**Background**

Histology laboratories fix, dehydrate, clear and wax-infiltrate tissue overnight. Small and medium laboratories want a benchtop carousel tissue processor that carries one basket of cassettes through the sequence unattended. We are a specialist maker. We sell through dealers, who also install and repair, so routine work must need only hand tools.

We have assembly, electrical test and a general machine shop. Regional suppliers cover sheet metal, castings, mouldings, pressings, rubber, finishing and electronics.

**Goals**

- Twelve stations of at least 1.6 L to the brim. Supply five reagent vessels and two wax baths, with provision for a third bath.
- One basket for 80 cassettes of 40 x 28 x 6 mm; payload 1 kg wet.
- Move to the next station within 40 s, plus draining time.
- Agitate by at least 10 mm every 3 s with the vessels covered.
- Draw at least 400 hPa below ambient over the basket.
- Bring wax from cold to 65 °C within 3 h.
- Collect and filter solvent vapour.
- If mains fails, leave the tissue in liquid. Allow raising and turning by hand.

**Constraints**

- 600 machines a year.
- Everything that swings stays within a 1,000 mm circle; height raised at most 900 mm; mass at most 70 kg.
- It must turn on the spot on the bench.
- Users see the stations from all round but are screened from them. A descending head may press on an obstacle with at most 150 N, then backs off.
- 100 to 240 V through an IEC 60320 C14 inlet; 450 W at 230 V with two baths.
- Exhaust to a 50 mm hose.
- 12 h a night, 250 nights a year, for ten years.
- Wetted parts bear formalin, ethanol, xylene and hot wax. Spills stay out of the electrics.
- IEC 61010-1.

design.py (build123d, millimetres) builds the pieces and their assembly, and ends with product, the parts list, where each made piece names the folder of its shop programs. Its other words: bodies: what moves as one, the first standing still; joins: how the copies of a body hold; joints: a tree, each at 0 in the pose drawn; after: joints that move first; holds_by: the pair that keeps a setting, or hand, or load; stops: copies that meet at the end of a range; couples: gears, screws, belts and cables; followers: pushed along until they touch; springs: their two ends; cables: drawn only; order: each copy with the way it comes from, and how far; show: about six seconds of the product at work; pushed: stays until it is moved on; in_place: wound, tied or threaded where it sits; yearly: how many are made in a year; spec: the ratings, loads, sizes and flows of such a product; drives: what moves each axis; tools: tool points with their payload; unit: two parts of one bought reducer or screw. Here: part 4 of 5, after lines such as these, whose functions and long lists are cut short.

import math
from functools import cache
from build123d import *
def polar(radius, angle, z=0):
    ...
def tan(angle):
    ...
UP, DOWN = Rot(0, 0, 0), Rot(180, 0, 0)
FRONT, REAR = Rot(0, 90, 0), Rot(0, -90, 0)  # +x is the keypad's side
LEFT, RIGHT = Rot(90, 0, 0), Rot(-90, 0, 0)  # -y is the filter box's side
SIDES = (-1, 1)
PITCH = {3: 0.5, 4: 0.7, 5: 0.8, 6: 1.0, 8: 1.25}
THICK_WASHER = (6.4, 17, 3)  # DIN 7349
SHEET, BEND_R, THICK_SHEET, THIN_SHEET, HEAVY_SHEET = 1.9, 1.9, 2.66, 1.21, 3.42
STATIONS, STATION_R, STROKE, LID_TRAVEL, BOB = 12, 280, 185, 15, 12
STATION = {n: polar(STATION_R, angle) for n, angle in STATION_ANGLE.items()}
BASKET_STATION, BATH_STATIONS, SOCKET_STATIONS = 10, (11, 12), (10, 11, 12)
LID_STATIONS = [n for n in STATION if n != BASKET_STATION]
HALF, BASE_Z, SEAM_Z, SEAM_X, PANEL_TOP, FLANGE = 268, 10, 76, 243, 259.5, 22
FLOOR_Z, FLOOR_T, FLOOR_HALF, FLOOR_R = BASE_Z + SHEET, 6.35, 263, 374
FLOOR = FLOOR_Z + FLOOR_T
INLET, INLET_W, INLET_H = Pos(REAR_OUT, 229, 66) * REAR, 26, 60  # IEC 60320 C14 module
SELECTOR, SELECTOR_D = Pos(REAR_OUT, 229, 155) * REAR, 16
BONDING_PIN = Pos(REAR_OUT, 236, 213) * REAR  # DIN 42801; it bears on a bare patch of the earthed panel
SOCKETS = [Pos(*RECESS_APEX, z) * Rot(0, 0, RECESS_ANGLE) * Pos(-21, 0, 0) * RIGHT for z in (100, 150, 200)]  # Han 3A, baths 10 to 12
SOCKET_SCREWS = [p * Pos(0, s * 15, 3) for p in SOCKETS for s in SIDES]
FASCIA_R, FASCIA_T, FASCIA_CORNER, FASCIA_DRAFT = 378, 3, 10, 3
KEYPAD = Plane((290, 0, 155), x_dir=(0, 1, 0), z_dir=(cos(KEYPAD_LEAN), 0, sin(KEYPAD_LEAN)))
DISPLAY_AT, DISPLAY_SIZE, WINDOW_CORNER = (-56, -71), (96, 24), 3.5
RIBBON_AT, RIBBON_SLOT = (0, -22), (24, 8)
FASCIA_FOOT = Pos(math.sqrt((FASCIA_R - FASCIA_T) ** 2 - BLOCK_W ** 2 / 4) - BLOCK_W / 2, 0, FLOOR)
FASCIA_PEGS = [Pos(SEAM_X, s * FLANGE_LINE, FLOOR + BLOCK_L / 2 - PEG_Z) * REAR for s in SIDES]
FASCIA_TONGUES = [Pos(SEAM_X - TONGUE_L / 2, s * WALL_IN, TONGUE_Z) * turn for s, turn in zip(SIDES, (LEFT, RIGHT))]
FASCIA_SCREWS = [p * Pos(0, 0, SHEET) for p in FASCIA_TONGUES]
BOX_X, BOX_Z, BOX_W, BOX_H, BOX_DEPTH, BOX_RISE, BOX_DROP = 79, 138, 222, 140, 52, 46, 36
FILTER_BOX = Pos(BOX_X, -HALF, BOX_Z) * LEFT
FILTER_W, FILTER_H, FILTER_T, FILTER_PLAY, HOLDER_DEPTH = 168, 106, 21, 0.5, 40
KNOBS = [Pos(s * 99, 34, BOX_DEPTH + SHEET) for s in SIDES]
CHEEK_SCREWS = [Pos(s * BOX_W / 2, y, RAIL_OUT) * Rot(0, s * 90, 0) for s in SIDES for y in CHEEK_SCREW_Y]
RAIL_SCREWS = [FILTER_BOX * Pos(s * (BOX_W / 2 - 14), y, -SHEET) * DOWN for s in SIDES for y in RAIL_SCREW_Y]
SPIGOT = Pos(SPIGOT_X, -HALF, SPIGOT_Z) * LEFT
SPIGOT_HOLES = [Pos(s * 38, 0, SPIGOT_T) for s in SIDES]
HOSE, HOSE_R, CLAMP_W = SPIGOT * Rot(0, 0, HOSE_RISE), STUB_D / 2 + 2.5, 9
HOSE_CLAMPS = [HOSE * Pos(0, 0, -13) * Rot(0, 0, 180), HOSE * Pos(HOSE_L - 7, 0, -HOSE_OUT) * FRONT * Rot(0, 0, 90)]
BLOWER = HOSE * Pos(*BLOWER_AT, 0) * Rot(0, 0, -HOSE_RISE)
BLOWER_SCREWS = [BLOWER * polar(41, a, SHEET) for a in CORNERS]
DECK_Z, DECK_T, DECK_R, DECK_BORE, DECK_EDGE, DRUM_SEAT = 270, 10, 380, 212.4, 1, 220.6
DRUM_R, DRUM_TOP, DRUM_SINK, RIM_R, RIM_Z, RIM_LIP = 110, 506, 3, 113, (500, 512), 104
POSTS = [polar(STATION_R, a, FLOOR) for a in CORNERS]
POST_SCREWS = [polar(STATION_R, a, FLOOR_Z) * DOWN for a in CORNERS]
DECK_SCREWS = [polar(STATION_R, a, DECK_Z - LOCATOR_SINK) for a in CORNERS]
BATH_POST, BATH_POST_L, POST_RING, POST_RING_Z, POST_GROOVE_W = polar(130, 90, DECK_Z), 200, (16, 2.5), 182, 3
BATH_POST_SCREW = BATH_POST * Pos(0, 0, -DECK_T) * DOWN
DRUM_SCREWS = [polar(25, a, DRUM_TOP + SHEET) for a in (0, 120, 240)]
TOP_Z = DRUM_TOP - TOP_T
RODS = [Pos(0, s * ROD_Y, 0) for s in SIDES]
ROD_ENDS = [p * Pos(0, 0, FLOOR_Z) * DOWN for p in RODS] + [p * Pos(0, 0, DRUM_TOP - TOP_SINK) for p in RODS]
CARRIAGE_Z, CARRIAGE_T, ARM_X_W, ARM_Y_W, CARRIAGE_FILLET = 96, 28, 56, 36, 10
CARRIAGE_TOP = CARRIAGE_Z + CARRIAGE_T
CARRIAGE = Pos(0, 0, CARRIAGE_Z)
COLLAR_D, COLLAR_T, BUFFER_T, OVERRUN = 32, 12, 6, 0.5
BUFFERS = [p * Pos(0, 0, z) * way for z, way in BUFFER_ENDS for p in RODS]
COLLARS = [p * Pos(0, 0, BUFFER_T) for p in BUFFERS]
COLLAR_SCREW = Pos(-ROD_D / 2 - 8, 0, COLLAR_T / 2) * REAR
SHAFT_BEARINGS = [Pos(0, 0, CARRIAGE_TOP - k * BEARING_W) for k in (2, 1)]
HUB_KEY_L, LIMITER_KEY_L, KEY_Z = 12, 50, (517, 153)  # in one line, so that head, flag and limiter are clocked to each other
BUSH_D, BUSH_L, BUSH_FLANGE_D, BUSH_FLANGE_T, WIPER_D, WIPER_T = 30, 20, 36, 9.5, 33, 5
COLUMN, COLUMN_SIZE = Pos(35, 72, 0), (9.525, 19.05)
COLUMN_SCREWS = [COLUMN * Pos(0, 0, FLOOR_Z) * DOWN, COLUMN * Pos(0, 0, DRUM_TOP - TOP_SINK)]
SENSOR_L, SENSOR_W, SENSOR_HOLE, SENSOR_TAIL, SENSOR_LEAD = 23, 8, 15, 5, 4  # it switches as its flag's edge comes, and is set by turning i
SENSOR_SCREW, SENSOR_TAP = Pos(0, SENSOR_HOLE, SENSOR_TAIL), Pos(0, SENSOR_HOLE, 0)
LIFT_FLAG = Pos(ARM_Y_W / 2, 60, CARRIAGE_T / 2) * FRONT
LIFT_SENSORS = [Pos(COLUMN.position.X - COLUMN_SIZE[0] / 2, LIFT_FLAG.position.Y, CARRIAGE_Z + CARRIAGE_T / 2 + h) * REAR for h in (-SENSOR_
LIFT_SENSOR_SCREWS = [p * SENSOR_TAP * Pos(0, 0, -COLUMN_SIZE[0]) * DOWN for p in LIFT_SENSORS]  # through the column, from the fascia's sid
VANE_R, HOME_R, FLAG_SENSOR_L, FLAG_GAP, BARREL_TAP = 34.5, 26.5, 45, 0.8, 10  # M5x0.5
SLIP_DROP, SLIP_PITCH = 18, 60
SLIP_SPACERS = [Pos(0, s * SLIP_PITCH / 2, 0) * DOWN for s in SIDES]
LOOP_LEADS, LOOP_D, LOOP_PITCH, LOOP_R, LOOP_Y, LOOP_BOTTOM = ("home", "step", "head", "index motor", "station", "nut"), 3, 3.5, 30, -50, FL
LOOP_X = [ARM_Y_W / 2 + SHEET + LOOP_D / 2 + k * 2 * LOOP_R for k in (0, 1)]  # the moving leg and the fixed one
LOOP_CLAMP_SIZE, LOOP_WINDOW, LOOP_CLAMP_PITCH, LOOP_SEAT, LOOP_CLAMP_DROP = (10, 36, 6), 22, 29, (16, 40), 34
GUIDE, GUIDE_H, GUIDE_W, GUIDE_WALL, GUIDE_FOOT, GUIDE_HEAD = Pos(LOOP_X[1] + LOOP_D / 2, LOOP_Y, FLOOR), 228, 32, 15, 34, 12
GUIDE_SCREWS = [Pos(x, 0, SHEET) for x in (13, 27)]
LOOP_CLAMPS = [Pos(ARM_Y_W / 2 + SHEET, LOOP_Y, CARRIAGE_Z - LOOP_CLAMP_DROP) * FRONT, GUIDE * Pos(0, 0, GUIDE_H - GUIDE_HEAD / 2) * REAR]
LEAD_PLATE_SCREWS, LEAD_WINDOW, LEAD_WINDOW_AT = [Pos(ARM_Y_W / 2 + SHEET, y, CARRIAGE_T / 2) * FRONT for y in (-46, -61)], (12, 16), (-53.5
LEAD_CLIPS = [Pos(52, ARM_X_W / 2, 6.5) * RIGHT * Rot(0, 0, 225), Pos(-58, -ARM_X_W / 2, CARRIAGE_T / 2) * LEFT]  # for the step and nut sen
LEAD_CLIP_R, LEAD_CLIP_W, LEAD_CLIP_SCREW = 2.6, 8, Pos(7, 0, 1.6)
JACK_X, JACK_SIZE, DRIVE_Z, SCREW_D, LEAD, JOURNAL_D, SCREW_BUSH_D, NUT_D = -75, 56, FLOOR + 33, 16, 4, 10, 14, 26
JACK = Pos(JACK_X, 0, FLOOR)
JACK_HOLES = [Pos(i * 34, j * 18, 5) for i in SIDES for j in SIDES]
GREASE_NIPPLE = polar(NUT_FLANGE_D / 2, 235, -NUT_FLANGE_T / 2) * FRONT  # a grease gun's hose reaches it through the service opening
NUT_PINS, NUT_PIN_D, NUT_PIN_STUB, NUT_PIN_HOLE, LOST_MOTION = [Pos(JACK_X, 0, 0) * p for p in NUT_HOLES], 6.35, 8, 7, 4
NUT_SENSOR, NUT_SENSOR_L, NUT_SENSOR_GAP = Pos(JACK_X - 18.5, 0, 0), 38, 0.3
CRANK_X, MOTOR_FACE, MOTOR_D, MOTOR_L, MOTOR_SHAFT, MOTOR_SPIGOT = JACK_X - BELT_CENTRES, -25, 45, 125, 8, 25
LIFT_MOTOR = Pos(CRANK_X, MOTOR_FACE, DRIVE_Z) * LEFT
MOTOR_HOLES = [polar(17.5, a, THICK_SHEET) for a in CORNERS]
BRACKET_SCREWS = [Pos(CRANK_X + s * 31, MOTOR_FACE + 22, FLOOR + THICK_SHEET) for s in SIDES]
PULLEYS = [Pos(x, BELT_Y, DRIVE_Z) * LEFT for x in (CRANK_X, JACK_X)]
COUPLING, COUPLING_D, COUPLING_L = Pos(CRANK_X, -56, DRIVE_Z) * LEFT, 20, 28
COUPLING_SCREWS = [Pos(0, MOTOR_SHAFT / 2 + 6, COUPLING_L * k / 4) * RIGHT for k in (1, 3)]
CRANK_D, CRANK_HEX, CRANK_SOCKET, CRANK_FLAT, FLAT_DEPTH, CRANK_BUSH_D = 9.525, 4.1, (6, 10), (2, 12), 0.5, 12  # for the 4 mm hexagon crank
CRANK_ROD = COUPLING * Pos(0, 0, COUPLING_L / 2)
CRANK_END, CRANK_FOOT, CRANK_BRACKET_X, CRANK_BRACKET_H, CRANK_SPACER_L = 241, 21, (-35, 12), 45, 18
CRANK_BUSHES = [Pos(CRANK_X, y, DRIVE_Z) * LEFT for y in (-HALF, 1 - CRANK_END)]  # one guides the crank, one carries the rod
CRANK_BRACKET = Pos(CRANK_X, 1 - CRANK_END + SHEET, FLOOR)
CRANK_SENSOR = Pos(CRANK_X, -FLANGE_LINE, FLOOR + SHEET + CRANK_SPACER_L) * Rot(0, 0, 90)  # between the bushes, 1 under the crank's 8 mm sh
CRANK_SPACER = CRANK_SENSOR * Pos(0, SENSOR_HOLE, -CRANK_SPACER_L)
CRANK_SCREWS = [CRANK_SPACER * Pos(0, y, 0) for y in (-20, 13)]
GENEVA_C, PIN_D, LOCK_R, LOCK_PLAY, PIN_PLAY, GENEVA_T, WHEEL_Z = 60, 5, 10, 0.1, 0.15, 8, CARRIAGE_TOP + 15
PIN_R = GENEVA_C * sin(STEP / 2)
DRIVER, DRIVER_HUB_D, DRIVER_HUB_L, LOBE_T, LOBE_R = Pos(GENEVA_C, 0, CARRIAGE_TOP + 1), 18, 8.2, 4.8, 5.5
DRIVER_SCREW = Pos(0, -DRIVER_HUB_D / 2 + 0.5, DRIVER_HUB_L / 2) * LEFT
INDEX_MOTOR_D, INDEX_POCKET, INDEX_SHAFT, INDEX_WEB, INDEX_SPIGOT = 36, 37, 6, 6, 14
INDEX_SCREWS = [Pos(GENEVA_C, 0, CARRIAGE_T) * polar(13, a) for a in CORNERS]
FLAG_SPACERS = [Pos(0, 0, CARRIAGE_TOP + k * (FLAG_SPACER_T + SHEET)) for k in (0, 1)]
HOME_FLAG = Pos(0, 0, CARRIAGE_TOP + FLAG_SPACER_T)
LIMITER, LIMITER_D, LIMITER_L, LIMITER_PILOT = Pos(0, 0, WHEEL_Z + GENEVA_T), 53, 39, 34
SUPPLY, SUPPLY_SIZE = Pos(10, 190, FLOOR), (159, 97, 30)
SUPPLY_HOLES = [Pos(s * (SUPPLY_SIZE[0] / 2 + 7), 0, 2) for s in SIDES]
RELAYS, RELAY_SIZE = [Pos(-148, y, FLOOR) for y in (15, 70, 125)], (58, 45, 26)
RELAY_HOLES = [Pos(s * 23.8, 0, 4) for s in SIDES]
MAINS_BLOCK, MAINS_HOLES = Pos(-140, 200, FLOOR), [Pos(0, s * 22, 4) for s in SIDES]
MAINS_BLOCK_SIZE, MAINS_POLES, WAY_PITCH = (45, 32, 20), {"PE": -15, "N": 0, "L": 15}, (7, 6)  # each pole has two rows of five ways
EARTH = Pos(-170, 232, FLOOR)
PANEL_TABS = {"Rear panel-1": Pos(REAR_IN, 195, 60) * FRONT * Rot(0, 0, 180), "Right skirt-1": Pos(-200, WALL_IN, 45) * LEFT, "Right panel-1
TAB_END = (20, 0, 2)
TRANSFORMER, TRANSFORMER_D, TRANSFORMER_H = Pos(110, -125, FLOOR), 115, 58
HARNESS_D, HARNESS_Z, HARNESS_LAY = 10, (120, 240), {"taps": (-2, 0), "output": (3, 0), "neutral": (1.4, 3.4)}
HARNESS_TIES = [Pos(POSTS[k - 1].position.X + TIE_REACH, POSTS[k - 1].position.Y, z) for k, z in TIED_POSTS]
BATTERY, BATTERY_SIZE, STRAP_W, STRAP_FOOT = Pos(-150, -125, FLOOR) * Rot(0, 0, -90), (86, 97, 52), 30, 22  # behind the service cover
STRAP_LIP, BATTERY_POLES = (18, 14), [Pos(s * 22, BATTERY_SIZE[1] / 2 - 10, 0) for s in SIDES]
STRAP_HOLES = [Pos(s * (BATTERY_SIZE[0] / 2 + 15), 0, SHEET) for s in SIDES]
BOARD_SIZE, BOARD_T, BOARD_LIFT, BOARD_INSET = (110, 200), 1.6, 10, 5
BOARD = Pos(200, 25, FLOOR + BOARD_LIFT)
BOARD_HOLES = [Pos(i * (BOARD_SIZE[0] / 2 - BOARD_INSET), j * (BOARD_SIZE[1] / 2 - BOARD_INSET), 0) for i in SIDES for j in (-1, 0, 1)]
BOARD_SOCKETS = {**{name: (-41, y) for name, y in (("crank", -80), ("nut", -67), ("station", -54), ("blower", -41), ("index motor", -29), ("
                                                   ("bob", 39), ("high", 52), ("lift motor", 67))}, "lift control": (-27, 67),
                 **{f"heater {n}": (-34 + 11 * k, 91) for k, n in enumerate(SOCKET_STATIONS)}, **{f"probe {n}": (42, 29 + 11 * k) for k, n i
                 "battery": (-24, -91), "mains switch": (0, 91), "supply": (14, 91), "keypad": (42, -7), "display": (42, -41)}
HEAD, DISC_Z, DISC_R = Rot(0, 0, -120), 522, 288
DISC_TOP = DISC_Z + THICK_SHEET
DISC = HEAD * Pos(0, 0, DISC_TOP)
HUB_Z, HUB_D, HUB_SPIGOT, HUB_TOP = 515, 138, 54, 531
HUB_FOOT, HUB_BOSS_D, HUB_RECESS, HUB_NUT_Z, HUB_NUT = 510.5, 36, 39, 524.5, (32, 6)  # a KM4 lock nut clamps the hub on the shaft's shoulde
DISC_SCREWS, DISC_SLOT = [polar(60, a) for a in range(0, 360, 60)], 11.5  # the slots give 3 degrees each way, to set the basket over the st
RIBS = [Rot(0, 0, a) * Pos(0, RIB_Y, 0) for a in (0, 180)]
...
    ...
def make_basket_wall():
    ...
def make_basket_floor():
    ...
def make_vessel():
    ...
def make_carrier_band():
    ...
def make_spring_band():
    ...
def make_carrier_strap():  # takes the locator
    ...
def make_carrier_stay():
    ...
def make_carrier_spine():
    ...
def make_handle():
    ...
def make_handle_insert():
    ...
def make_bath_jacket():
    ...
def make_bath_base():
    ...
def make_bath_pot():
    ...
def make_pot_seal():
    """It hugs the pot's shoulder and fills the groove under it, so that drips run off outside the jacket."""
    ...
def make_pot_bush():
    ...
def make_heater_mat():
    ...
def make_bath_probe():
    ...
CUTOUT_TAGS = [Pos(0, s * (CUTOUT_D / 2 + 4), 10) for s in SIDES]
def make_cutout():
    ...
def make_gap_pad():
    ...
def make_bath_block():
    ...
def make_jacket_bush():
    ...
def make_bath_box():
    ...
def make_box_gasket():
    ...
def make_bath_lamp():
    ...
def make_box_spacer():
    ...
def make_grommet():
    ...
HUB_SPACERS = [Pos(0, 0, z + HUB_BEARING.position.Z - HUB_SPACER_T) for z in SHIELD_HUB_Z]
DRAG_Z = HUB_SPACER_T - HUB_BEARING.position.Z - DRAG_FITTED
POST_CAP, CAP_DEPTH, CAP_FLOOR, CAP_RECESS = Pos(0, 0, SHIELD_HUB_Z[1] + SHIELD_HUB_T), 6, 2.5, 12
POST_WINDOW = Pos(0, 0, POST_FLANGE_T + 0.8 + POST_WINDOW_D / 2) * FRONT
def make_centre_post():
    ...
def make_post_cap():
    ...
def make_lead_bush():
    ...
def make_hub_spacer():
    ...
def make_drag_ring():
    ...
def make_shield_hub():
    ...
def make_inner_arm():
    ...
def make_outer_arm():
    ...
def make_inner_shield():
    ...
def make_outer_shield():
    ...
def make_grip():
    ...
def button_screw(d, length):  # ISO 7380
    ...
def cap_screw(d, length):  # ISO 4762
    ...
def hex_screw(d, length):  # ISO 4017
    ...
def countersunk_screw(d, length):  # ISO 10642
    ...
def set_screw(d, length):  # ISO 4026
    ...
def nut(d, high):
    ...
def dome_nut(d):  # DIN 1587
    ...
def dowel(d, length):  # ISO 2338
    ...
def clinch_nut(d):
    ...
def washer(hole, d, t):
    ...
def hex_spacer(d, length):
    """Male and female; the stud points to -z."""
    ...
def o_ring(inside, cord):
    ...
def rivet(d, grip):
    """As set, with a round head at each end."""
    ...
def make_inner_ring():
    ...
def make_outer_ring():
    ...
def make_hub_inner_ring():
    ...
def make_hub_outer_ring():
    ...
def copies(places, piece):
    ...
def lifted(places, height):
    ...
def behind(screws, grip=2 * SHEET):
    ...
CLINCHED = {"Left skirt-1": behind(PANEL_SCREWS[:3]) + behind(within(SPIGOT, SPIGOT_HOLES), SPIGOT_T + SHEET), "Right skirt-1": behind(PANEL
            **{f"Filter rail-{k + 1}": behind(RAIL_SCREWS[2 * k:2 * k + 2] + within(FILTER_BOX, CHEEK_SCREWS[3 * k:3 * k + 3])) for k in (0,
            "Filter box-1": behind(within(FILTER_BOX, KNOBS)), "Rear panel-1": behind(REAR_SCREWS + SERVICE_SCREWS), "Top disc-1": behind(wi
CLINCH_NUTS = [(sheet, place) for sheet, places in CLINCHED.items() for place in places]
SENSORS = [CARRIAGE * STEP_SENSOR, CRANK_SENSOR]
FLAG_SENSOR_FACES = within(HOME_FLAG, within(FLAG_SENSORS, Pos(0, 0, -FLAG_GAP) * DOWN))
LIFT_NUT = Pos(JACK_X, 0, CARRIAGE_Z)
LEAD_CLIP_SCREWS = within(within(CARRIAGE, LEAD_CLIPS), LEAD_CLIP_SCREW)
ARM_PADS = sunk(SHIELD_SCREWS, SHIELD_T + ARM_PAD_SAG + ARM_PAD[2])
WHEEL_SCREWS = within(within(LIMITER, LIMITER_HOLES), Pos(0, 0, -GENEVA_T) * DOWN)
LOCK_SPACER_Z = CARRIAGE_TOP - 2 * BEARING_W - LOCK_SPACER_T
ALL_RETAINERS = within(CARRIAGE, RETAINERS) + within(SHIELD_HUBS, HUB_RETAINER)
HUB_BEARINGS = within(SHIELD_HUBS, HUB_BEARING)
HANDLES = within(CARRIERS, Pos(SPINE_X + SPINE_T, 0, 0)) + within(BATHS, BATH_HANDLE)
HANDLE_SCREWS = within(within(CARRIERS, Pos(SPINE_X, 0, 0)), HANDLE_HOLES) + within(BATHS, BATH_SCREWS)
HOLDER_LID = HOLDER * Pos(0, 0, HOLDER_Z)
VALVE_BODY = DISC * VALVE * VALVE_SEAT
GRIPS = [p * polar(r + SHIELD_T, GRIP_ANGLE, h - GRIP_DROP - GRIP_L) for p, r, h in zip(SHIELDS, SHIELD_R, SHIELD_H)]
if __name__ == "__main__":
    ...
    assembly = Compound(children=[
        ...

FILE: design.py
        INLET * make_mains_inlet(),  # Mains inlet-1
        SELECTOR * make_voltage_selector(),  # Voltage selector-1
        BONDING_PIN * make_bonding_pin(),  # Bonding pin-1
        BONDING_PIN * Pos(0, 0, -SHEET) * DOWN * nut(6, 5.2),  # Bonding nut-1
        *copies(SOCKETS, make_bath_socket()),  # Bath socket
        *copies(behind(SOCKET_SCREWS, 3 + SHEET), clinch_nut(3)),  # Socket nut
        *copies(SOCKET_SCREWS, button_screw(3, 8)),  # Socket screw
        SOCKETS[0] * make_socket_cap(),  # Socket cap-1
        *copies(SOCKETS[1:], make_bath_plug()),  # Bath plug
        make_fascia(),  # Fascia-1
        *copies(FASCIA_BLOCKS, make_fascia_block()),  # Fascia block
        FASCIA_FOOT * make_fascia_foot(),  # Fascia foot-1
        *copies(sunk(FASCIA_PEGS, 10), dowel(4, 16)),  # Fascia peg
        *copies(FASCIA_TONGUES, make_fascia_tongue()),  # Fascia tongue
        *copies(FASCIA_TONGUES, make_tongue_insert()),  # Tongue insert
        *copies(FASCIA_SCREWS, button_screw(4, 8)),  # Fascia screw
        KEYPAD.location * make_keypad(),  # Keypad-1
        KEYPAD.location * Pos(DISPLAY_AT) * make_display(),  # Display-1
        FILTER_BOX * make_filter_box(),  # Filter box-1
        *copies(RAILS, make_filter_rail()),  # Filter rail
        *copies(RAIL_SCREWS, button_screw(4, 6)),  # Rail screw
        *copies(within(FILTER_BOX, CHEEK_SCREWS), button_screw(4, 6)),  # Cheek screw
        FILTER_BOX * make_filter_holder(),  # Filter holder-1
        FILTER_BOX * Pos(0, 0, SHEET) * make_filter_gasket(),  # Filter gasket-1
        *copies([FILTER_BOX * Pos(0, 0, FILTER_Z + k * FILTER_T) for k in (0, 1)], make_filter()),  # Carbon filter
        FILTER_BOX * Pos(0, 0, BOX_DEPTH) * make_filter_pad(),  # Filter pad-1
        FILTER_BOX * make_filter_cover(),  # Filter cover-1
        *copies(within(FILTER_BOX, KNOBS), make_knob()),  # Knob
        BLOWER * make_blower(),  # Blower-1
        *copies(BLOWER_SCREWS, button_screw(4, 10)),  # Blower screw
        HOSE * make_fume_hose(),  # Fume hose-1
        *copies(HOSE_CLAMPS, make_hose_clamp()),  # Hose clamp
        SPIGOT * make_spigot(),  # Spigot-1
        *copies(within(SPIGOT, SPIGOT_HOLES), button_screw(4, 8)),  # Spigot screw
        *copies(POSTS, make_deck_post()),  # Deck post
        *copies(POST_SCREWS, button_screw(6, 16)),  # Post screw
        *copies(DECK_SCREWS + [BATH_POST_SCREW], washer(*THICK_WASHER)),  # Deck washer
        *copies(lifted(DECK_SCREWS, THICK_WASHER[2]), button_screw(6, 20)),  # Deck screw
        Pos(0, 0, DECK_Z) * make_deck(),  # Deck-1
        Pos(0, 0, DECK_Z - DECK_T) * make_deck_upstand(),  # Deck upstand-1
        *copies(CORD_CLIPS, make_cord_clip()),  # Cord clip
        *copies(lifted(STATION.values(), DECK_Z), make_locator()),  # Locator
        BATH_POST * make_bath_post(),  # Bath post-1
        BATH_POST * Pos(0, 0, POST_RING_Z) * o_ring(*POST_RING),  # Post ring-1
        BATH_POST_SCREW * Pos(0, 0, THICK_WASHER[2]) * button_screw(6, 25),  # Bath post screw-1
        Pos(0, 0, DECK_Z - DRUM_SINK) * make_drum(),  # Drum-1
        Pos(0, 0, DRUM_TOP) * make_drum_lid(),  # Drum lid-1
        Pos(0, 0, RIM_Z[0]) * make_drum_rim(),  # Drum rim-1
        *copies(DRUM_SCREWS, button_screw(4, 10)),  # Drum screw
        *copies(lifted(RODS, FLOOR), make_guide_rod()),  # Guide rod
        *copies(ROD_ENDS, washer(*THICK_WASHER)),  # Rod washer
        *copies(lifted(ROD_ENDS, THICK_WASHER[2]), button_screw(6, 16)),  # Rod screw
        *copies(COLLARS, make_stop_collar()),  # Stop collar
        *copies(within(COLLARS, COLLAR_SCREW), set_screw(5, 8)),  # Collar screw
        *copies(lifted(COLLARS[2:], COLLAR_T), make_stop_tube()),  # Stop tube
        *copies(BUFFERS, make_buffer()),  # Buffer
        COLUMN * make_sensor_column(),  # Sensor column-1
        *copies(COLUMN_SCREWS, cap_screw(5, 16)),  # Column screw
        *copies(LIFT_SENSORS, make_lift_sensor()),  # Lift sensor
        *copies(LIFT_SENSOR_SCREWS, button_screw(3, 14)),  # Lift sensor screw
        *copies(SENSORS, make_sensor()),  # Position sensor
        *copies(within(SENSORS, SENSOR_SCREW), button_screw(3, 10)),  # Sensor screw
        Pos(0, 0, DRUM_TOP) * make_top_plate(),  # Top plate-1
        Pos(0, 0, TOP_Z) * make_shaft_bush(),  # Shaft bush-1
        Pos(JACK_X, 0, TOP_Z) * make_screw_bush(),  # Screw bush-1
        Pos(0, 0, DRUM_TOP - WIPER_T) * make_wiper(),  # Wiper-1
        JACK * make_jack_case(),  # Jack case-1
        Pos(JACK_X, 0, DRIVE_Z) * LEFT * make_jack_input(),  # Jack input-1
        JACK * make_lift_screw(),  # Lift screw-1
        LIFT_NUT * make_lift_nut(),  # Lift nut-1
        LIFT_NUT * GREASE_NIPPLE * make_grease_nipple(),  # Grease nipple-1
        *copies(within(JACK, JACK_HOLES), cap_screw(5, 12)),  # Jack screw
        LIFT_MOTOR * make_motor_bracket(),  # Motor bracket-1
        *copies(BRACKET_SCREWS, button_screw(5, 10)),  # Bracket screw
        LIFT_MOTOR * make_lift_motor(),  # Lift motor-1
        LIFT_MOTOR * make_lift_motor_shaft(),  # Lift motor shaft-1
        *copies(within(LIFT_MOTOR, MOTOR_HOLES), button_screw(4, 8)),  # Motor screw
        PULLEYS[0] * make_motor_pulley(),  # Motor pulley-1
        PULLEYS[1] * make_jack_pulley(),  # Jack pulley-1
        *copies(within(PULLEYS, PULLEY_SCREW), set_screw(4, 5)),  # Pulley screw
        PULLEYS[0] * make_belt(),  # Belt-1
        COUPLING * make_coupling(),  # Coupling-1
        *copies(sunk(within(COUPLING, COUPLING_SCREWS), FLAT_DEPTH), set_screw(4, 6)),  # Coupling screw
        CRANK_ROD * make_crank_rod(),  # Crank rod-1
        *copies(CRANK_BUSHES, make_crank_bush()),  # Crank bush
        CRANK_BRACKET * make_crank_bracket(),  # Crank bracket-1
        *copies(CRANK_SCREWS, button_screw(4, 8)),  # Crank bracket screw
        CRANK_SPACER * hex_spacer(3, CRANK_SPACER_L),  # Crank sensor spacer-1
        CARRIAGE * make_carriage(),  # Carriage-1
        *copies(within(CARRIAGE, RODS), make_slide_bush()),  # Slide bush
        *copies(within(CARRIAGE, NUT_PINS), make_nut_pin()),  # Nut pin
        *copies(within(CARRIAGE, NUT_PINS), make_nut_spring()),  # Nut spring
        CARRIAGE * NUT_SENSOR * Pos(0, 0, NUT_SENSOR_GAP) * barrel_sensor(NUT_SENSOR_L),  # Nut sensor-1
        *copies(FLAG_SENSOR_FACES, barrel_sensor(FLAG_SENSOR_L)),  # Flag sensor
        *copies(behind(within(CARRIAGE, BARREL_SEATS), CARRIAGE_T), nut(5, 2.5)),  # Sensor nut
        CARRIAGE * make_lead_plate(),  # Lead plate-1
        *copies(within(CARRIAGE, LEAD_PLATE_SCREWS), button_screw(4, 8)),  # Lead plate screw
        GUIDE * make_loop_guide(),  # Loop guide-1
        *copies(within(GUIDE, GUIDE_SCREWS), button_screw(4, 8)),  # Guide screw
        *copies(LOOP_CLAMPS, make_loop_clamp()),  # Loop clamp
        *copies(behind(LOOP_CLAMP_SCREWS, LOOP_CLAMP_SIZE[2] + SHEET), clinch_nut(3)),  # Loop clamp nut
        *copies(LOOP_CLAMP_SCREWS, button_screw(3, 10)),  # Loop clamp screw
        *copies(within(CARRIAGE, LEAD_CLIPS), make_lead_clip()),  # Lead clip
        *copies(LEAD_CLIP_SCREWS, button_screw(3, 8)),  # Lead clip screw
        CARRIAGE * LIFT_FLAG * hex_screw(4, 8),  # Lift flag-1
        *copies(SHAFT_BEARINGS, make_outer_ring()),  # Bearing outer ring
        *copies(SHAFT_BEARINGS, make_inner_ring()),  # Bearing inner ring
        *copies(HUB_BEARINGS, make_hub_outer_ring()),  # Hub bearing outer ring
        *copies(HUB_BEARINGS, make_hub_inner_ring()),  # Hub bearing inner ring
        *copies(ALL_RETAINERS, washer(4.3, 12, 1)),  # Retaining washer
        *copies(lifted(ALL_RETAINERS, 1), button_screw(4, 8)),  # Retaining screw
        make_shaft(),  # Shaft-1
        SHAFT_KEYS[0] * key(HUB_KEY_L),  # Key-1
        SHAFT_KEYS[1] * key(LIMITER_KEY_L),  # Limiter key-1
        Pos(0, 0, LOCK_SPACER_Z) * make_lock_spacer(),  # Lock spacer-1
        Pos(0, 0, LOCK_SPACER_Z) * DOWN * nut(20, 10),  # Shaft nut-1
        *copies(FLAG_SPACERS, make_flag_spacer()),  # Flag spacer
        HOME_FLAG * make_home_flag(),  # Home flag-1
        LIMITER * make_limiter_hub(),  # Limiter hub-1
        LIMITER * make_limiter_flange(),  # Limiter flange-1
        LIMITER * make_geneva_wheel(),  # Geneva wheel-1
        *copies(WHEEL_SCREWS, button_screw(4, 14)),  # Wheel screw
        DRIVER * make_geneva_driver(),  # Geneva driver-1
        DRIVER * Pos(PIN_R, 0, DRIVER_HUB_L) * dowel(PIN_D, 12),  # Geneva pin-1
        DRIVER * DRIVER_SCREW * set_screw(4, 6),  # Driver screw-1
        INDEX_MOTOR * make_index_motor(),  # Index motor-1
        INDEX_MOTOR * Rot(0, 0, 180) * make_index_motor_shaft(),  # Index motor shaft-1
        *copies(within(CARRIAGE, INDEX_SCREWS), countersunk_screw(3, 12)),  # Index motor screw
        *copies(within(CARRIAGE, SLIP_SPACERS), hex_spacer(4, SLIP_DROP)),  # Slip ring spacer
        SLIP_RING * make_slip_ring(),  # Slip ring-1
        SLIP_RING * make_slip_rotor(),  # Slip ring rotor-1
        *copies(lifted(within(SLIP_RING, SLIP_SPACERS), 2.5), button_screw(4, 8)),  # Slip ring screw
        SUPPLY * make_supply(),  # Power supply-1
        *copies(within(SUPPLY, SUPPLY_HOLES), button_screw(4, 8)),  # Supply screw
        *copies(RELAYS, make_heater_relay()),  # Heater relay
        TRANSFORMER * make_transformer(),  # Autotransformer-1
        TRANSFORMER * Pos(0, 0, -FLOOR_T) * DOWN * button_screw(6, 16),  # Transformer screw-1
        *copies(HARNESS_TIES, make_harness_tie()),  # Harness tie
        MAINS_BLOCK * make_mains_block(),  # Mains terminal block-1
        *copies(within(RELAYS, RELAY_HOLES) + within(MAINS_BLOCK, MAINS_HOLES), button_screw(4, 10)),  # Relay screw
        EARTH * make_earth_tag(),  # Earth tag-1
        EARTH * Pos(0, 0, 0.8) * button_screw(4, 8),  # Earth screw-1
        BATTERY * make_battery(),  # Battery-1
        BATTERY * make_battery_strap(),  # Battery strap-1
        *copies(within(BATTERY, STRAP_HOLES), button_screw(4, 8)),  # Strap screw
        *copies(sunk(within(BOARD, BOARD_HOLES), BOARD_LIFT), hex_spacer(3, BOARD_LIFT)),  # Board spacer
        BOARD * make_control_board(),  # Control board-1
        *copies(lifted(within(BOARD, BOARD_HOLES), BOARD_T), button_screw(3, 6)),  # Board screw
        Pos(0, 0, HUB_Z) * make_disc_hub(),  # Disc hub-1
        Pos(0, 0, HUB_NUT_Z) * make_hub_nut(),  # Hub nut-1
        DISC * make_top_disc(),  # Top disc-1
        *copies(within(DISC, DISC_SCREWS), washer(5.3, 10, 1)),  # Disc washer
        *copies(lifted(within(DISC, DISC_SCREWS), 1), button_screw(5, 10)),  # Disc screw
        *copies(within(DISC, RIBS), make_disc_rib()),  # Disc rib
        *copies(within(DISC, RIB_SCREWS), cap_screw(4, 8)),  # Rib screw
        DISC * Pos(0, 0, -THICK_SHEET) * make_guard_collar(),  # Guard collar-1
        *copies(within(DISC, GUARD_SCREWS), washer(4.3, 9, 0.8)),  # Guard washer
        *copies(lifted(within(DISC, GUARD_SCREWS), 0.8), button_screw(4, 10)),  # Guard screw
        DISC * make_right_foam(),  # Right foam-1
        DISC * make_left_foam(),  # Left foam-1
        DISC * make_pump_box(),  # Pump box-1
        *copies(within(DISC, PUMP_BOX_SCREWS), button_screw(3, 5)),  # Pump box screw
        DISC * make_pump(),  # Vacuum pump-1
        *copies(within(DISC, PUMP_SCREWS), button_screw(4, 8)),  # Pump screw
        DISC * VALVE * make_valve_bracket(),  # Valve bracket-1
        VALVE_BODY * make_valve(),  # Vent valve-1
        VALVE_BODY * Pos(0, 0, SHEET) * nut(10, 5),  # Valve nut-1
        VALVE_BODY * Pos(0, 0, 14) * make_hose_tee(),  # Hose tee-1
        DISC * JUNCTION * make_junction(),  # Head terminals-1
        DISC * JUNCTION * Pos(0, 0, 4) * button_screw(3, 8),  # Terminal screw-1
        *copies(within(DISC, CLIPS), make_tube_clip()),  # Tube clip

        DISC * TUBE_HOLE * make_tube_grommet(),  # Tube grommet-1
        DISC * LINE_FILTER * make_line_filter(),  # Line filter-1
        *copies(lifted(LIDS, LID_LIP), make_lid_plate()),  # Lid plate
        *copies(LIDS, make_lid_seal()),  # Lid seal
        *copies(lifted(LIDS, LID_LIP), make_lid_bush()),  # Lid bush
        *copies(lifted(LIDS, LID_LIP + THIN_SHEET), nut(8, 4)),  # Lid nut
        *copies(LID_RODS, make_lid_rod()),  # Lid rod
        *copies(lifted(LID_RODS, THICK_SHEET), dome_nut(3)),  # Rod nut
        HOLDER * Pos(0, 0, DISC_Z) * make_holder_rod(),  # Holder rod-1
        HOLDER * Pos(0, 0, DISC_TOP) * dome_nut(6),  # Holder nut-1
        HOLDER_LID * make_holder_lid(),  # Holder lid-1
        HOLDER_LID * make_holder_seal(),  # Holder seal-1
        HOLDER_LID * Pos(0, 0, GLAND_Z + 1) * o_ring(*ROD_SEAL),  # Rod seal-1
        HOLDER_LID * Pos(0, 0, HOLDER_T) * make_holder_stem(),  # Holder stem-1
        HOLDER_LID * Pos(0, 0, HOLDER_T + STEM_L) * make_holder_spring(),  # Holder spring-1
        HOLDER_LID * ELBOW * make_hose_elbow(),  # Hose elbow-1
        HOLDER * Pos(0, 0, HOLDER_CLIP_Z) * make_e_clip(),  # Holder clip-1
        HOLDER * Pos(0, 0, HANGER_Z) * Rot(0, 0, 90) * make_hanger(),  # Hanger-1
        HOLDER * Pos(0, 0, BASKET_Z) * make_basket_wall(),  # Basket wall-1
        HOLDER * Pos(0, 0, BASKET_Z + BASKET_FLOOR_Z) * make_basket_floor(),  # Basket floor-1
        *copies(CARRIERS, make_vessel()),  # Vessel
        *copies(CARRIERS, make_carrier_band()),  # Carrier band
        *copies(lifted(CARRIERS, BAND_Z), make_spring_band()),  # Spring band
        *copies(within(CARRIERS, [polar(SPINE_X, a) for a in STAY_ANGLES]), make_carrier_stay()),  # Carrier stay
        *copies(lifted(CARRIERS, CARRIER_STRAP_Z), make_carrier_strap()),  # Carrier strap
        *copies(within(CARRIERS, Pos(SPINE_X, 0, 0)), make_carrier_spine()),  # Carrier spine
        *copies(HANDLES, make_handle()),  # Handle
        *copies(within(HANDLES, HANDLE_HOLES), make_handle_insert()),  # Handle insert
        *copies(HANDLE_SCREWS, button_screw(3, 8)),  # Handle screw
        *copies(BATHS, make_bath_jacket()),  # Bath jacket
        *copies(BATHS, make_bath_pot()),  # Bath pot
        *copies(BATHS, make_pot_seal()),  # Pot seal
        *copies(within(BATHS, POT_RIVET), rivet(4, 1.4)),  # Pot rivet
        *copies(within(BATHS, within(POT_SCREWS, DOWN * Pos(0, 0, BATH_BASE_T))), make_pot_bush()),  # Pot bush
        *copies(BATHS, make_bath_base()),  # Bath base
        *copies(within(BATHS, POT_SCREWS), button_screw(4, 8)),  # Pot screw
        *copies(BATHS, make_heater_mat()),  # Heater mat
        *copies(within(BATHS, CUTOUT), make_cutout()),  # Thermal cut-out
        *copies(within(BATHS, CUTOUT), make_gap_pad()),  # Gap pad
        *copies(within(BATHS, CUTOUT_SCREWS), button_screw(3, 5)),  # Cut-out screw
        *copies(within(BATHS, within(JACKET_NUT_HOLES, INSIDE_JACKET)), clinch_nut(3)),  # Jacket nut
        *copies(BATHS, make_bath_probe()),  # Bath probe
        *copies(within(BATHS, BATH_BLOCKS), make_bath_block()),  # Bath terminals
        *copies(within(BATHS, BATH_BLOCK_SCREWS), button_screw(3, 8)),  # Bath terminal screw
        *copies(within(BATHS, LEAD_HOLES), make_jacket_bush()),  # Jacket bush
        *copies(within(BATHS, BATH_TABS), make_earth_tab()),  # Bath earth tab
        *copies(within(BATHS, BOX_SPACERS), make_box_spacer()),  # Box spacer
        *copies(within(BATHS, JACKET_SCREWS), button_screw(3, 6)),  # Jacket screw
        *copies(BATHS, make_bath_box()),  # Bath box
        *copies(BATHS, make_box_gasket()),  # Box gasket
        *copies(within(BATHS, LAMP), make_bath_lamp()),  # Bath lamp
        *copies(within(BATHS, BATH_BOX_SCREWS), button_screw(3, 8)),  # Bath box screw
        *copies(within(BATHS, GROMMET), make_grommet()),  # Cord grommet
        HEAD * Pos(0, 0, HUB_TOP) * make_centre_post(),  # Centre post-1
        *copies(within(HEAD * Pos(0, 0, HUB_TOP), POST_SCREWS_ON_HUB), button_screw(3, 10)),  # Centre post screw
        HEAD * Pos(0, 0, HUB_TOP) * POST_WINDOW * make_lead_bush(),  # Lead bush-1
        *copies(HUB_SPACERS, make_hub_spacer()),  # Hub spacer
        *copies(lifted(HUB_SPACERS, DRAG_Z), make_drag_ring()),  # Drag ring
        POST_CAP * make_post_cap(),  # Post cap-1
        POST_CAP * Pos(0, 0, CAP_FLOOR - CAP_DEPTH) * button_screw(6, 12),  # Post cap screw-1
        *copies(SHIELD_HUBS, make_shield_hub()),  # Shield hub
        *copies(within(SHIELD_HUBS[0], [Rot(0, 0, a) for a in ARM_ANGLES]), make_inner_arm()),  # Inner arm
        *copies(within(SHIELD_HUBS[1], [Rot(0, 0, a) for a in ARM_ANGLES]), make_outer_arm()),  # Outer arm
        *copies(within(SHIELD_HUBS, ARM_SCREWS), set_screw(4, 4)),  # Arm screw
        SHIELDS[0] * make_inner_shield(),  # Inner shield-1
        SHIELDS[1] * make_outer_shield(),  # Outer shield-1
        *copies(ARM_PADS, washer(*ARM_PAD)),  # Arm pad
        *copies(SHIELD_SCREWS, washer(4.3, 9, 0.8)),  # Shield washer
        *copies(lifted(SHIELD_SCREWS, 0.8), button_screw(4, 12)),  # Shield screw
        *copies(GRIPS, make_grip()),  # Grip
    ])


# ---- Product

WHITE, BLACK, GREY = "#dddcd6 paint", "black plastic", "grey plastic"
DC01, AL, AL_SHEET, STAINLESS = "steel DC01", "aluminium 6061-T6", "aluminium 5052-H32", "stainless steel 304"
JACK_NAME = "screw jack: 1:1 bevel gearbox with thrust bearings, Tr16x4 lead screw and bronze flange nut with a grease port"
LIFT_MOTOR_NAME = "brushless gear motor 24 V 45 W with built-in driver (3.5 A limit, 5 V inputs for up and down), 450 rpm, 0.7 N m, 20000 h"
INDEX_MOTOR_NAME = "DC gear motor 24 V 10 W, 12 rpm, 3 N m"
LIMITER_NAME = "ball-detent torque limiter, 6 N m, 12 positions, flange on its own ball bearing, hub with 20 bore and keyway"
LANE_Z, TUBE, BROWN, BLUE, GREEN_YELLOW = FLOOR + 3, "#e6e8d2 plastic", "brown rubber", "blue rubber", "#8fb32a plastic"
SLIP_RING_NAME, CASTOR_NAME = "sealed capsule slip ring, 6 x 2 A", "built-in fixed castor, polyamide wheel 36 x 14, 50 kg"
HUB_BEARING_NAME = "double-row angular contact ball bearing 3004-2RS, 20 x 42 x 16"


def thread(d, places, start, end, male=False, pitch=None):
    """A thread along each place's z."""
    return [{"male": male, "d": d, "pitch": pitch or PITCH[d], "from": list((p * Pos(0, 0, start)).position), "to": list((p * Pos(0, 0, end)).position)} for p in places]


def made(material, finish, *names, **more):
    return {name: {"folder": name.lower().replace(" ", "_"), "material": material, "finish": finish, **more} for name in names}


def unit(name, finish, grams, **more):
    return {"bought": name, "finish": finish, "grams": grams, **more}


def standard(size, *names, **more):
    return {name: {"bought": size, **more} for name in names}


def named(piece, *numbers):
    """Names of copies: one number counts from 1, two give the first and the last."""
    first, last = numbers if len(numbers) == 2 else (1, numbers[0])
    return [f"{piece}-{k}" for k in range(first, last + 1)]


def one(*pieces):
    return [f"{piece}-1" for piece in pieces]


def way(place):
    return [round(v, 4) for v in Plane(place).z_dir]


def put(names, side=UP, travel=30):
    """One step; the copies come from the side that a place's z looks to."""
    return {"put": [names] if isinstance(names, str) else names, "from": way(side), "travel": travel}


def drive_in(piece, places, first=1, travel=25):
    """Steps for screws, one for each side that they come from."""
    sides = {}
    for k, place in enumerate(places, first):
        sides.setdefault(tuple(way(place)), []).append(f"{piece}-{k}")
    return [{"put": names, "from": list(side), "travel": travel} for side, names in sides.items()]


def group(name, steps, side=UP, travel=300):
    """Built aside, then put as one."""
    return [{"group": name, "steps": steps}, put("@" + name, side, travel)]


def start(*names):
    return {"put": list(names)}


def clinch_names(sheet):
    return [f"Clinch nut-{k}" for k, (host, _) in enumerate(CLINCH_NUTS, 1) if host == sheet]


def fitted_out(sheet):
    """Starts with a sheet, presses its nuts in and welds its earth tab on."""
    nuts = drive_in("Clinch nut", CLINCHED[sheet], 1 + [host for host, _ in CLINCH_NUTS].index(sheet), 8) if sheet in CLINCHED else []
    return [start(sheet), *nuts, *[put(f"Panel earth tab-{k}", place, 8) for k, (host, place) in enumerate(PANEL_TABS.items(), 1) if host == sheet]]


def point(place, x=0, y=0, z=0):
    return tuple((place * Pos(x, y, z)).position)


def arc(radius, angles, z):
    return [point(polar(radius, a, z)) for a in angles]


def cable(d, finish, *corners, at=Location()):
    """A cable along straight lines with bends of three diameters or more, or of a corner's fourth number; a body's name holds for the corners after it."""
    line, radii, bodies, body = [], [], [], "frame"
    for corner in corners:
        if isinstance(corner, str):
            body = corner
        else:
            line.append((at * Pos(corner[:3])).position)
            radii.append(corner[3] if len(corner) > 3 else 3.1 * d)
            bodies.append(body)
    legs = [b - a for a, b in zip(line, line[1:])]
    points = [(bodies[0], line[0], legs[0])]
    for body, corner, radius, before, after in zip(bodies[1:], line[1:], radii[1:], legs, legs[1:]):
        angle = before.get_angle(after)
        reach = max(radius * tan(angle / 2), 0.4 * min(before.length, after.length) * (angle < 25))
        points += [(body, corner - before.normalized() * reach, before), (body, corner + after.normalized() * reach, after)]
    points.append((bodies[-1], line[-1], legs[-1]))
    return {"d": d, "finish": finish, "through": [[body, [round(v, 2) for v in p], [round(v, 3) for v in w.normalized()]] for body, p, w in points]}


def socket(name, height=0):
    return point(BOARD, *BOARD_SOCKETS[name], BOARD_T + height)


def to_board(name, lane):
    """Along a lane on the floor plate, up, and down onto a socket of the board."""
    return [(128, lane, LANE_Z), (128, lane, BOARD.position.Z + BOARD_T + 30), socket(name, 30), socket(name)]


def loop(name, *corners):
    """From the board over the guide's top and through its clamp, round the loop, up through the carriage's clamp, and on to the device by corners whose y is the lead's own if None."""
    (moving, fixed), y = LOOP_X, LOOP_Y + LOOP_PITCH * ((len(LOOP_LEADS) - 1) / 2 - LOOP_LEADS.index(name))
    top, bend = FLOOR + GUIDE_H + 10, LOOP_R - 0.5
    return cable(LOOP_D, BLACK, socket(name), socket(name, 45), (fixed + 22, y, 150), (fixed + 22, y, top), (fixed, y, top),
                 "carriage", (fixed, y, LOOP_BOTTOM, bend), (moving, y, LOOP_BOTTOM, bend), *[(p[0], y if p[1] is None else p[1], p[2]) for p in corners])


def from_block(pole, side, row, z):
    """Out of one way of the terminal block, and up to a height."""
    foot = point(MAINS_BLOCK, MAINS_POLES[pole] + side * WAY_PITCH[0] / 2, row * WAY_PITCH[1], MAINS_BLOCK_SIZE[2])
    return [foot, (*foot[:2], z)]


def to_transformer(lead, z, across, drop=0):
    """From a height up one rear post, over to the other and down it, and on to the coil."""
    (x, y), (low, high) = HARNESS_LAY[lead], HARNESS_Z
    first, second, coil = point(HARNESS_TIES[0], x, y)[:2], point(HARNESS_TIES[1], x, -y)[:2], point(TRANSFORMER, -35, across, TRANSFORMER_H)
    return [(*first, z), (*first, high + y), (*second, high + y), (*second, low - drop), (*coil[:2], low - drop), coil]


def mains_leads():
    (x, y, _), selector, top = point(INLET, z=-30), point(SELECTOR, z=-22), FLOOR + RELAY_SIZE[2]
    (rear, *sides), end = PANEL_TABS.values(), SUPPLY_SIZE[0] / 2
    feed = point(RELAYS[-1], -18, 15, RELAY_SIZE[2])
    leads = [*[cable(2.5, colour, *from_block(pole, -1, 2, z), (-185, y + dy, z), (x, y + dy, z)) for pole, colour, dy, z in (("PE", GREEN_YELLOW, 8, 59), ("N", BLUE, 0, 75), ("L", BROWN, 0, 82))],
             cable(2.5, GREEN_YELLOW, (x, y + 8, 55), (-135, y + 8, 55), point(EARTH, 35, 0, 2), point(EARTH, 16, 0, 2)),
             cable(2.5, GREEN_YELLOW, *from_block("PE", -1, 1, 105), (-198, 214, 105), point(rear, 45, 0, 2), point(rear, *TAB_END)),
             *[cable(2.5, GREEN_YELLOW, *from_block("PE", 1, row, tab.position.Z + 23), point(tab, 40, 0, 2), point(tab, *TAB_END)) for tab, row in zip(sides, (2, 1))],
             cable(6, "grey rubber", point(MAINS_BLOCK, MAINS_BLOCK_SIZE[0] / 2, 0, 12), point(SUPPLY, -end, 10, 12)),  # L, N and PE
             cable(2.5, GREEN_YELLOW, *from_block("PE", 1, 0, 62), point(SUPPLY, end + 18, 10, 62 - FLOOR), point(SUPPLY, end + 18, 10, 22), point(SUPPLY, end, 10, 22)),
             cable(2.5, BROWN, *from_block("L", -1, 1, 159), (-200, y - 3, 159), (selector[0], y - 3, 159)),
             cable(6, "grey rubber", (selector[0], y + 2, 150), (-185, y + 11, 150), *to_transformer("taps", 150, 0, 10)),
             cable(2.5, BLUE, *from_block("N", 1, 1, 140), *to_transformer("neutral", 170, -10)),
             cable(4, "grey rubber", feed, (*feed[:2], 120), *to_transformer("output", 120, 10)),
             cable(2.5, BLACK, (x, y - 8, 65), (-220, y - 8, 65), (-220, 172, 65), (-125, 172, 65), (-85, 132, 65), (-85, 132, LANE_Z), *to_board("mains switch", 132)),
             *[cable(4, "grey rubber", *[point(relay, x, 15, z) for relay, z in ((a, RELAY_SIZE[2]), (a, 50), (b, 50), (b, RELAY_SIZE[2]))]) for a, b, x in zip(RELAYS, RELAYS[1:], (-18, -10))]]
    for k, (n, relay, plug, ways) in enumerate(zip(SOCKET_STATIONS, RELAYS, SOCKETS, ((-1, -2), (1, -2), (-1, -1)))):
        (x, y, _), z, gap = point(relay, -18, -15), plug.position.Z, 39.5 + 3 * k
        leads += [cable(2.5, BROWN, (x, y, top), (x, y, z - 6), (-205, 22, z - 6), point(plug, 0, 6, -33), point(plug, 0, 6, -8)),
                  *[cable(2.5, colour, *from_block(pole, *ways, z - drop), (-208, 150, z - drop), (-208, 20, z - drop), point(plug, across, drop, -36), point(plug, across, drop, -8))
                    for pole, colour, across, drop in (("N", BLUE, -5, 2), ("PE", GREEN_YELLOW, 5, -2))],
                  cable(2.5, BLACK, point(plug, 0, -6, -8), point(plug, 0, -6, -40), (-190, gap, z + 6), (-190, gap, LANE_Z), (-104 - 3 * k, gap, LANE_Z),
                        (-104 - 3 * k, 121 + 3 * k, LANE_Z), *to_board(f"probe {n}", 121 + 3 * k)),
                  cable(2.5, BLACK, point(relay, 18, 15, RELAY_SIZE[2]), point(relay, 18, 15, 40), (-90, 112 + 3 * k, FLOOR + 40), (-90, 112 + 3 * k, LANE_Z), *to_board(f"heater {n}", 112 + 3 * k))]
    return leads


def bath_leads(n, plug, bath):
    """The cord; in the bath's frame, its cores under the pot to the terminals in the box, and from there to cut-out, mat, lamp and probe."""
    z, side, drop = plug.position.Z, HALF + CORD_STAND, point(CORD_WAYS[n])[:2]
    mains, probe, under, wall, half = 0, 1, (JACKET_Z + POT_Z) / 2 + 1.3, VESSEL_R + 1.1, BATH_BLOCK_SIZE[0] / 2
    live, neutral, low, high = -POLE_PITCH / 2, POLE_PITCH / 2, 5, 8  # two wires go into one clamp, one above the other

    def from_gland(y):
        return [point(GROMMET, 0, y, -2.6), point(GROMMET, 0, y, -5), point(GROMMET, GROMMET_Z - under, y, -12), (-10, 22 + y, under)]

    def from_below(k, y):
        return [point(LEAD_HOLES[k], LEAD_HOLES[k].position.Z - under, y, -15), point(LEAD_HOLES[k], 2, y, -5)]

    def from_above(k, y, z):
        return [point(LEAD_HOLES[k], LEAD_HOLES[k].position.Z - z, y, wall - JACKET_R), point(LEAD_HOLES[k], -2, y, wall - JACKET_R)]

    def up_to(k, x, y, pole, out):
        return [point(LEAD_HOLES[k], x, y, out), point(BATH_BLOCKS[k], half + 10, pole, out), point(BATH_BLOCKS[k], half, pole, out)]

    def from_top(pole, out):
        return [point(BATH_BLOCKS[mains], -half, pole, out), point(BATH_BLOCKS[mains], -half - 7, pole, out)]

    def to_tag(s):
        return [point(CUTOUT * CUTOUT_TAGS[s > 0], 0, 7 * s), point(CUTOUT * CUTOUT_TAGS[s > 0])]

    def mat(z):
        return point(polar(wall, 180 - HEATER_GAP / 2, z))

    cores = [*[(1.5, colour, [*from_gland(gland), *from_below(mains, y), *up_to(mains, 2, y, pole, high)]) for colour, gland, y, pole in ((BROWN, 1.9, -0.5, live), (BLUE, 0.2, 2, neutral))],
             (1.5, BROWN, [*from_top(live, low), *to_tag(1)]),
             (1.5, BROWN, [mat(36), *from_above(mains, -0.5, 36), point(LEAD_HOLES[mains], -2, -0.5, 3), point(LEAD_HOLES[mains], -2, 2, 20), point(BATH_BLOCKS[mains], -24, 2, 20),
                           point(CUTOUT, -18, -19, 18), *to_tag(-1)]),
             (1.5, BLUE, [mat(42), *from_above(mains, 2, 42), *up_to(mains, -2, 2, neutral, low)]),
             *[(1, colour, [*from_top(pole, high), point(LAMP, 11, y, -LAMP_L - 4), point(LAMP, 0, y, -LAMP_L - 4), point(LAMP, 0, y, -BATH_BOX_WALL)]) for colour, pole, y in ((BROWN, live, 0.6), (BLUE, neutral, -0.6))],
             *[(1, BLACK, [*from_gland(-1.9 - 0.5 * s), (-30, -s, under), *from_below(probe, s), *up_to(probe, 2, s, s * POLE_PITCH / 2, high)]) for s in SIDES],
             *[(1, BLACK, [(-wall, -s, PROBE_Z[0]), (-wall, -s, 50), *from_above(probe, s, 32), *up_to(probe, -2, s, s * POLE_PITCH / 2, low)]) for s in SIDES],
             (1.5, GREEN_YELLOW, [point(GROMMET, -1.6, 0, -2.6), point(GROMMET, -1.6, 0, -4), point(GROMMET, 4, 3, -10), point(BATH_TABS[1], 30, 0, 2), point(BATH_TABS[1], *TAB_END)]),
             (1.5, GREEN_YELLOW, [point(BATH_TABS[1], 4, 0, 2.5), (-12, 34, under), *from_below(mains, -3), point(LEAD_HOLES[mains], 2, -3, 18), point(BATH_BLOCKS[mains], -20, -6, 18),
                                  point(BATH_TABS[0], 32, 0, 2), point(BATH_TABS[0], *TAB_END)])]
    cord = [point(plug, z=69), point(plug, z=125), (-side, side - 45, z), (-side, side, z), (drop[0] - 75, side, z), (*drop, z), (*drop, DECK_Z + GROMMET_Z), point(bath * GROMMET, z=-2.6)]
    return [cable(CORD_D, "#cfcdc2 rubber", *cord), *[cable(d, colour, *corners, at=bath) for d, colour, corners in cores]]


def base_leads():
    motor, blower, poles = point(LIFT_MOTOR, z=-MOTOR_L), point(BLOWER, z=-80), [point(BATTERY * p, z=BATTERY_SIZE[2] + 5) for p in BATTERY_POLES]
    *tails, crank = [point(p, 0, SENSOR_L - SENSOR_W / 2, SENSOR_TAIL / 2) for p in (*LIFT_SENSORS, CRANK_SENSOR)]
    return [cable(5, BLACK, point(SUPPLY, SUPPLY_SIZE[0] / 2, -25, 22), point(SUPPLY, 140, -25, 22), socket("supply", 45), socket("supply")),
            *[cable(2.5, colour, p, (*p[:2], 100), (140, p[1], 100), socket("battery", 45), socket("battery")) for p, colour in zip(poles, (BLACK, "red plastic"))],
            cable(2.5, BLACK, crank, (-256, crank[1], crank[2]), (-256, -90, crank[2]), (-256, -56, LANE_Z), (-25, -56, LANE_Z), (7, -24, LANE_Z), *to_board("crank", -24)),
            cable(3, BLACK, blower, point(BLOWER, z=-100), socket("blower", 80), socket("blower")),
            *[cable(d, BLACK, (motor[0] + x, *motor[1:]), (motor[0] + x, y, motor[2]), (x - 195, y, LANE_Z), (-110, y, LANE_Z), (-75, lane, LANE_Z), *to_board(name, lane))
              for name, d, x, y, lane in (("lift motor", 4, 0, 160, 106), ("lift control", 3, 6, 154, 101))],
            *[cable(2.5, BLACK, p, (p[0], lane, p[2]), (p[0], lane, LANE_Z), *to_board(name, lane)) for name, p, lane in zip(("low", "bob", "high"), tails, (89, 92, 95))],
            cable(1, "white plastic", point(KEYPAD.location, *RIBBON_AT), point(KEYPAD.location, *RIBBON_AT, -30), socket("keypad", 40), socket("keypad")),
            cable(1, "grey plastic", point(KEYPAD.location, *DISPLAY_AT, -FASCIA_T - 8), point(KEYPAD.location, *DISPLAY_AT, -35), socket("display", 35), socket("display"))]


def carriage_leads():
    """Three turn away above the clamp, and three pass the lead plate's window."""
    (home, station), step = [point(p, z=FLAG_SENSOR_L) for p in FLAG_SENSOR_FACES], point(SENSORS[0], 0, SENSOR_L - SENSOR_W / 2, SENSOR_TAIL / 2)
    index, ring, nut_end = point(INDEX_MOTOR, 0, 1.5 - INDEX_MOTOR_D / 2, -62), point(SLIP_RING, z=-28), point(CARRIAGE * NUT_SENSOR, z=NUT_SENSOR_GAP + NUT_SENSOR_L)
    step_clip, nut_clip = [point(CARRIAGE * p, z=LEAD_CLIP_R) for p in LEAD_CLIPS]
    x, turn, high, rise = LOOP_X[0], home[2] - 10, CARRIAGE_Z - 8, step_clip[2] - CARRIAGE_Z + 8
    return [loop("home", (x, None, turn), (*home[:2], turn), home),
            loop("step", (x, None, high), (step_clip[0] - rise, -25, high), (step_clip[0] - rise, step_clip[1], high), (step[0], step_clip[1], step[2]), step),
            loop("head", (x, None, turn), (0, None, turn), (0, None, 58), (0, -22, ring[2] - 12), (0, 0, ring[2] - 12), ring),
            loop("index motor", (x, None, turn), (45, None, turn), (index[0], index[1] - 13, index[2]), index),
            loop("station", (x, None, turn), (station[0], None, turn), (*station[:2], turn), station),
            loop("nut", (x, None, turn), (-45, None, turn), (*nut_clip[:2], CARRIAGE_Z - 3), (*nut_clip[:2], CARRIAGE_TOP), (JACK_X, nut_clip[1], nut_end[2] + 12), (*nut_end[:2], nut_end[2] + 12), nut_end)]


def head_leads():
    """In the disc's frame."""
    seat, window, hole, rim = VALVE * VALVE_SEAT, HUB_TOP + POST_WINDOW.position.Z - DISC_TOP, TUBE_HOLE, 4.6
    elbow = HOLDER_Z + HOLDER_T + 10 - DISC_TOP
    rotor = SLIP_RING.position.Z + 15 - DISC_TOP
    return [*[cable(2, colour, "head", (0, y, rotor), (0, y, window), (45, y, window), point(JUNCTION, -9, 2 * y, window), point(JUNCTION, -9, 2 * y, 4), at=DISC)
              for y, colour in ((-2.2, BLACK), (0, "red plastic"), (2.2, BLACK))],
            *[cable(2, colour, "head", point(JUNCTION, 9, y, 4), point(JUNCTION, 9, y, 16), (140, y - 4, 16), (140, y - 4, -8.2), at=DISC) for y, colour in ((6, "red plastic"), (2, BLACK))],
            cable(4, "black rubber", "head", point(seat, z=-43), point(seat, z=-60), (200, 100, 3), *arc(TUBE_R - 5, (21, 11, 0), rim), (262, -54, rim), (225, -54, 7), (130, -54, 7),
                  point(JUNCTION, 26, -14, 7), point(JUNCTION, 4.5, -14, 7), at=DISC),
            cable(TUBE_D, TUBE, "head", point(PUMP_PORTS[0], -6), point(PUMP_PORTS[0], -55), (110, 30, 18), (60, 60, 18), (45, 120, 15.5), (68, 161, 15.5), point(seat, -2.5, 30, 20), point(seat, 0, 18, 20),
                  point(seat, 0, 11, 20), at=DISC),
            cable(TUBE_D, TUBE, "head", point(PUMP_PORTS[1], -6), point(PUMP_PORTS[1], -22), (155, -36, 10), (155, -36, -45), at=DISC),  # the pump's exhaust ends inside the shields
            cable(TUBE_D, TUBE, "head", point(seat, 0, -11, 20), point(seat, 0, -42, 20), *arc(TUBE_R + 0.8, range(36, -30, -10), rim), *arc(TUBE_R + 2, [-36], 15.5), *arc(250, (-50, -64), 15.5),
                  point(LINE_FILTER, 0, 50, 5.5), point(LINE_FILTER, 0, 24, 5.5), at=DISC),
            cable(TUBE_D, TUBE, "head", point(LINE_FILTER, 0, -24, 5.5), point(LINE_FILTER, 0, -50, 5.5), *arc(243, (-111, -122), 17), point(hole, z=19), point(hole, z=elbow + 38),
                  point(hole, 0, -55, elbow + 38), "holder lid", point(hole, 0, -55, elbow), point(hole, 0, -16, elbow), at=DISC)]


def slide_of_lid(name, station):
    at = list(STATION[station].position)
    return {"name": name, "type": "slide", "on": "head", "moves": name, "at": at[:2] + [LID_Z], "axis": [0, 0, 1], "range": [-SEATED[station], LID_TRAVEL - SEATED[station]], "after": {"lift": STROKE}}

LID_NUMBERS = list(enumerate(LID_STATIONS, 1))
VESSELS, BATH_NUMBERS, Z = range(1, len(CARRIERS) + 1), (1, 2), [0, 0, 1]
RIMS = named("Vessel", len(CARRIERS)) + named("Bath pot", 2)
SHIELD_NAMES = ("Inner", "Outer")


def shield_parts(k):
    side, a, b = SHIELD_NAMES[k - 1], 3 * k - 2, 3 * k
    return [f"Shield hub-{k}", f"Hub bearing outer ring-{k}", f"Retaining washer-{k + 2}", f"Retaining screw-{k + 2}", f"{side} shield-1", f"Grip-{k}",
            *named(f"{side} arm", 3), *named("Arm screw", a, b), *named("Arm pad", a, b), *named("Shield washer", a, b), *named("Shield screw", a, b)]


def shield_steps(k):
    side, first, screws = SHIELD_NAMES[k - 1], 3 * k - 2, SHIELD_SCREWS[3 * k - 3:3 * k]
    spider = [start(f"Shield hub-{k}"), put([f"Hub bearing outer ring-{k}", f"Hub bearing inner ring-{k}"]), put(f"Retaining washer-{k + 2}"), put(f"Retaining screw-{k + 2}"),
              *drive_in(f"{side} arm", screws), put(named("Arm screw", first, first + 2)), *drive_in("Arm pad", screws, first), put(f"{side} shield-1", DOWN), put(f"Grip-{k}", GRIPS[k - 1] * FRONT),
              *drive_in("Shield washer", screws, first), *drive_in("Shield screw", screws, first)]
    return [*group(f"drag {k}", [start(f"Hub spacer-{k}"), put(f"Drag ring-{k}")], UP, 60), *group(f"{side.lower()} shield", spider, UP, 560)]


def handle_steps(k, outward):
    return group(f"handle {k}", [start(f"Handle-{k}"), put(named("Handle insert", 2 * k - 1, 2 * k), outward * DOWN)], outward, 30)


def carrier_steps(k):
    outward, stays = CARRIERS[k - 1] * FRONT, within(CARRIERS[k - 1], [Rot(0, 0, a) * FRONT for a in STAY_ANGLES])
    return group(f"vessel {k}", [start(f"Carrier band-{k}"), put(f"Carrier strap-{k}"), put(f"Carrier spine-{k}", outward), put(f"Spring band-{k}"), *drive_in("Carrier stay", stays, 2 * k - 1),
                                 *handle_steps(k, outward), put(named("Handle screw", 2 * k - 1, 2 * k), CARRIERS[k - 1] * REAR), put(f"Vessel-{k}", UP, 180)], UP, 250)
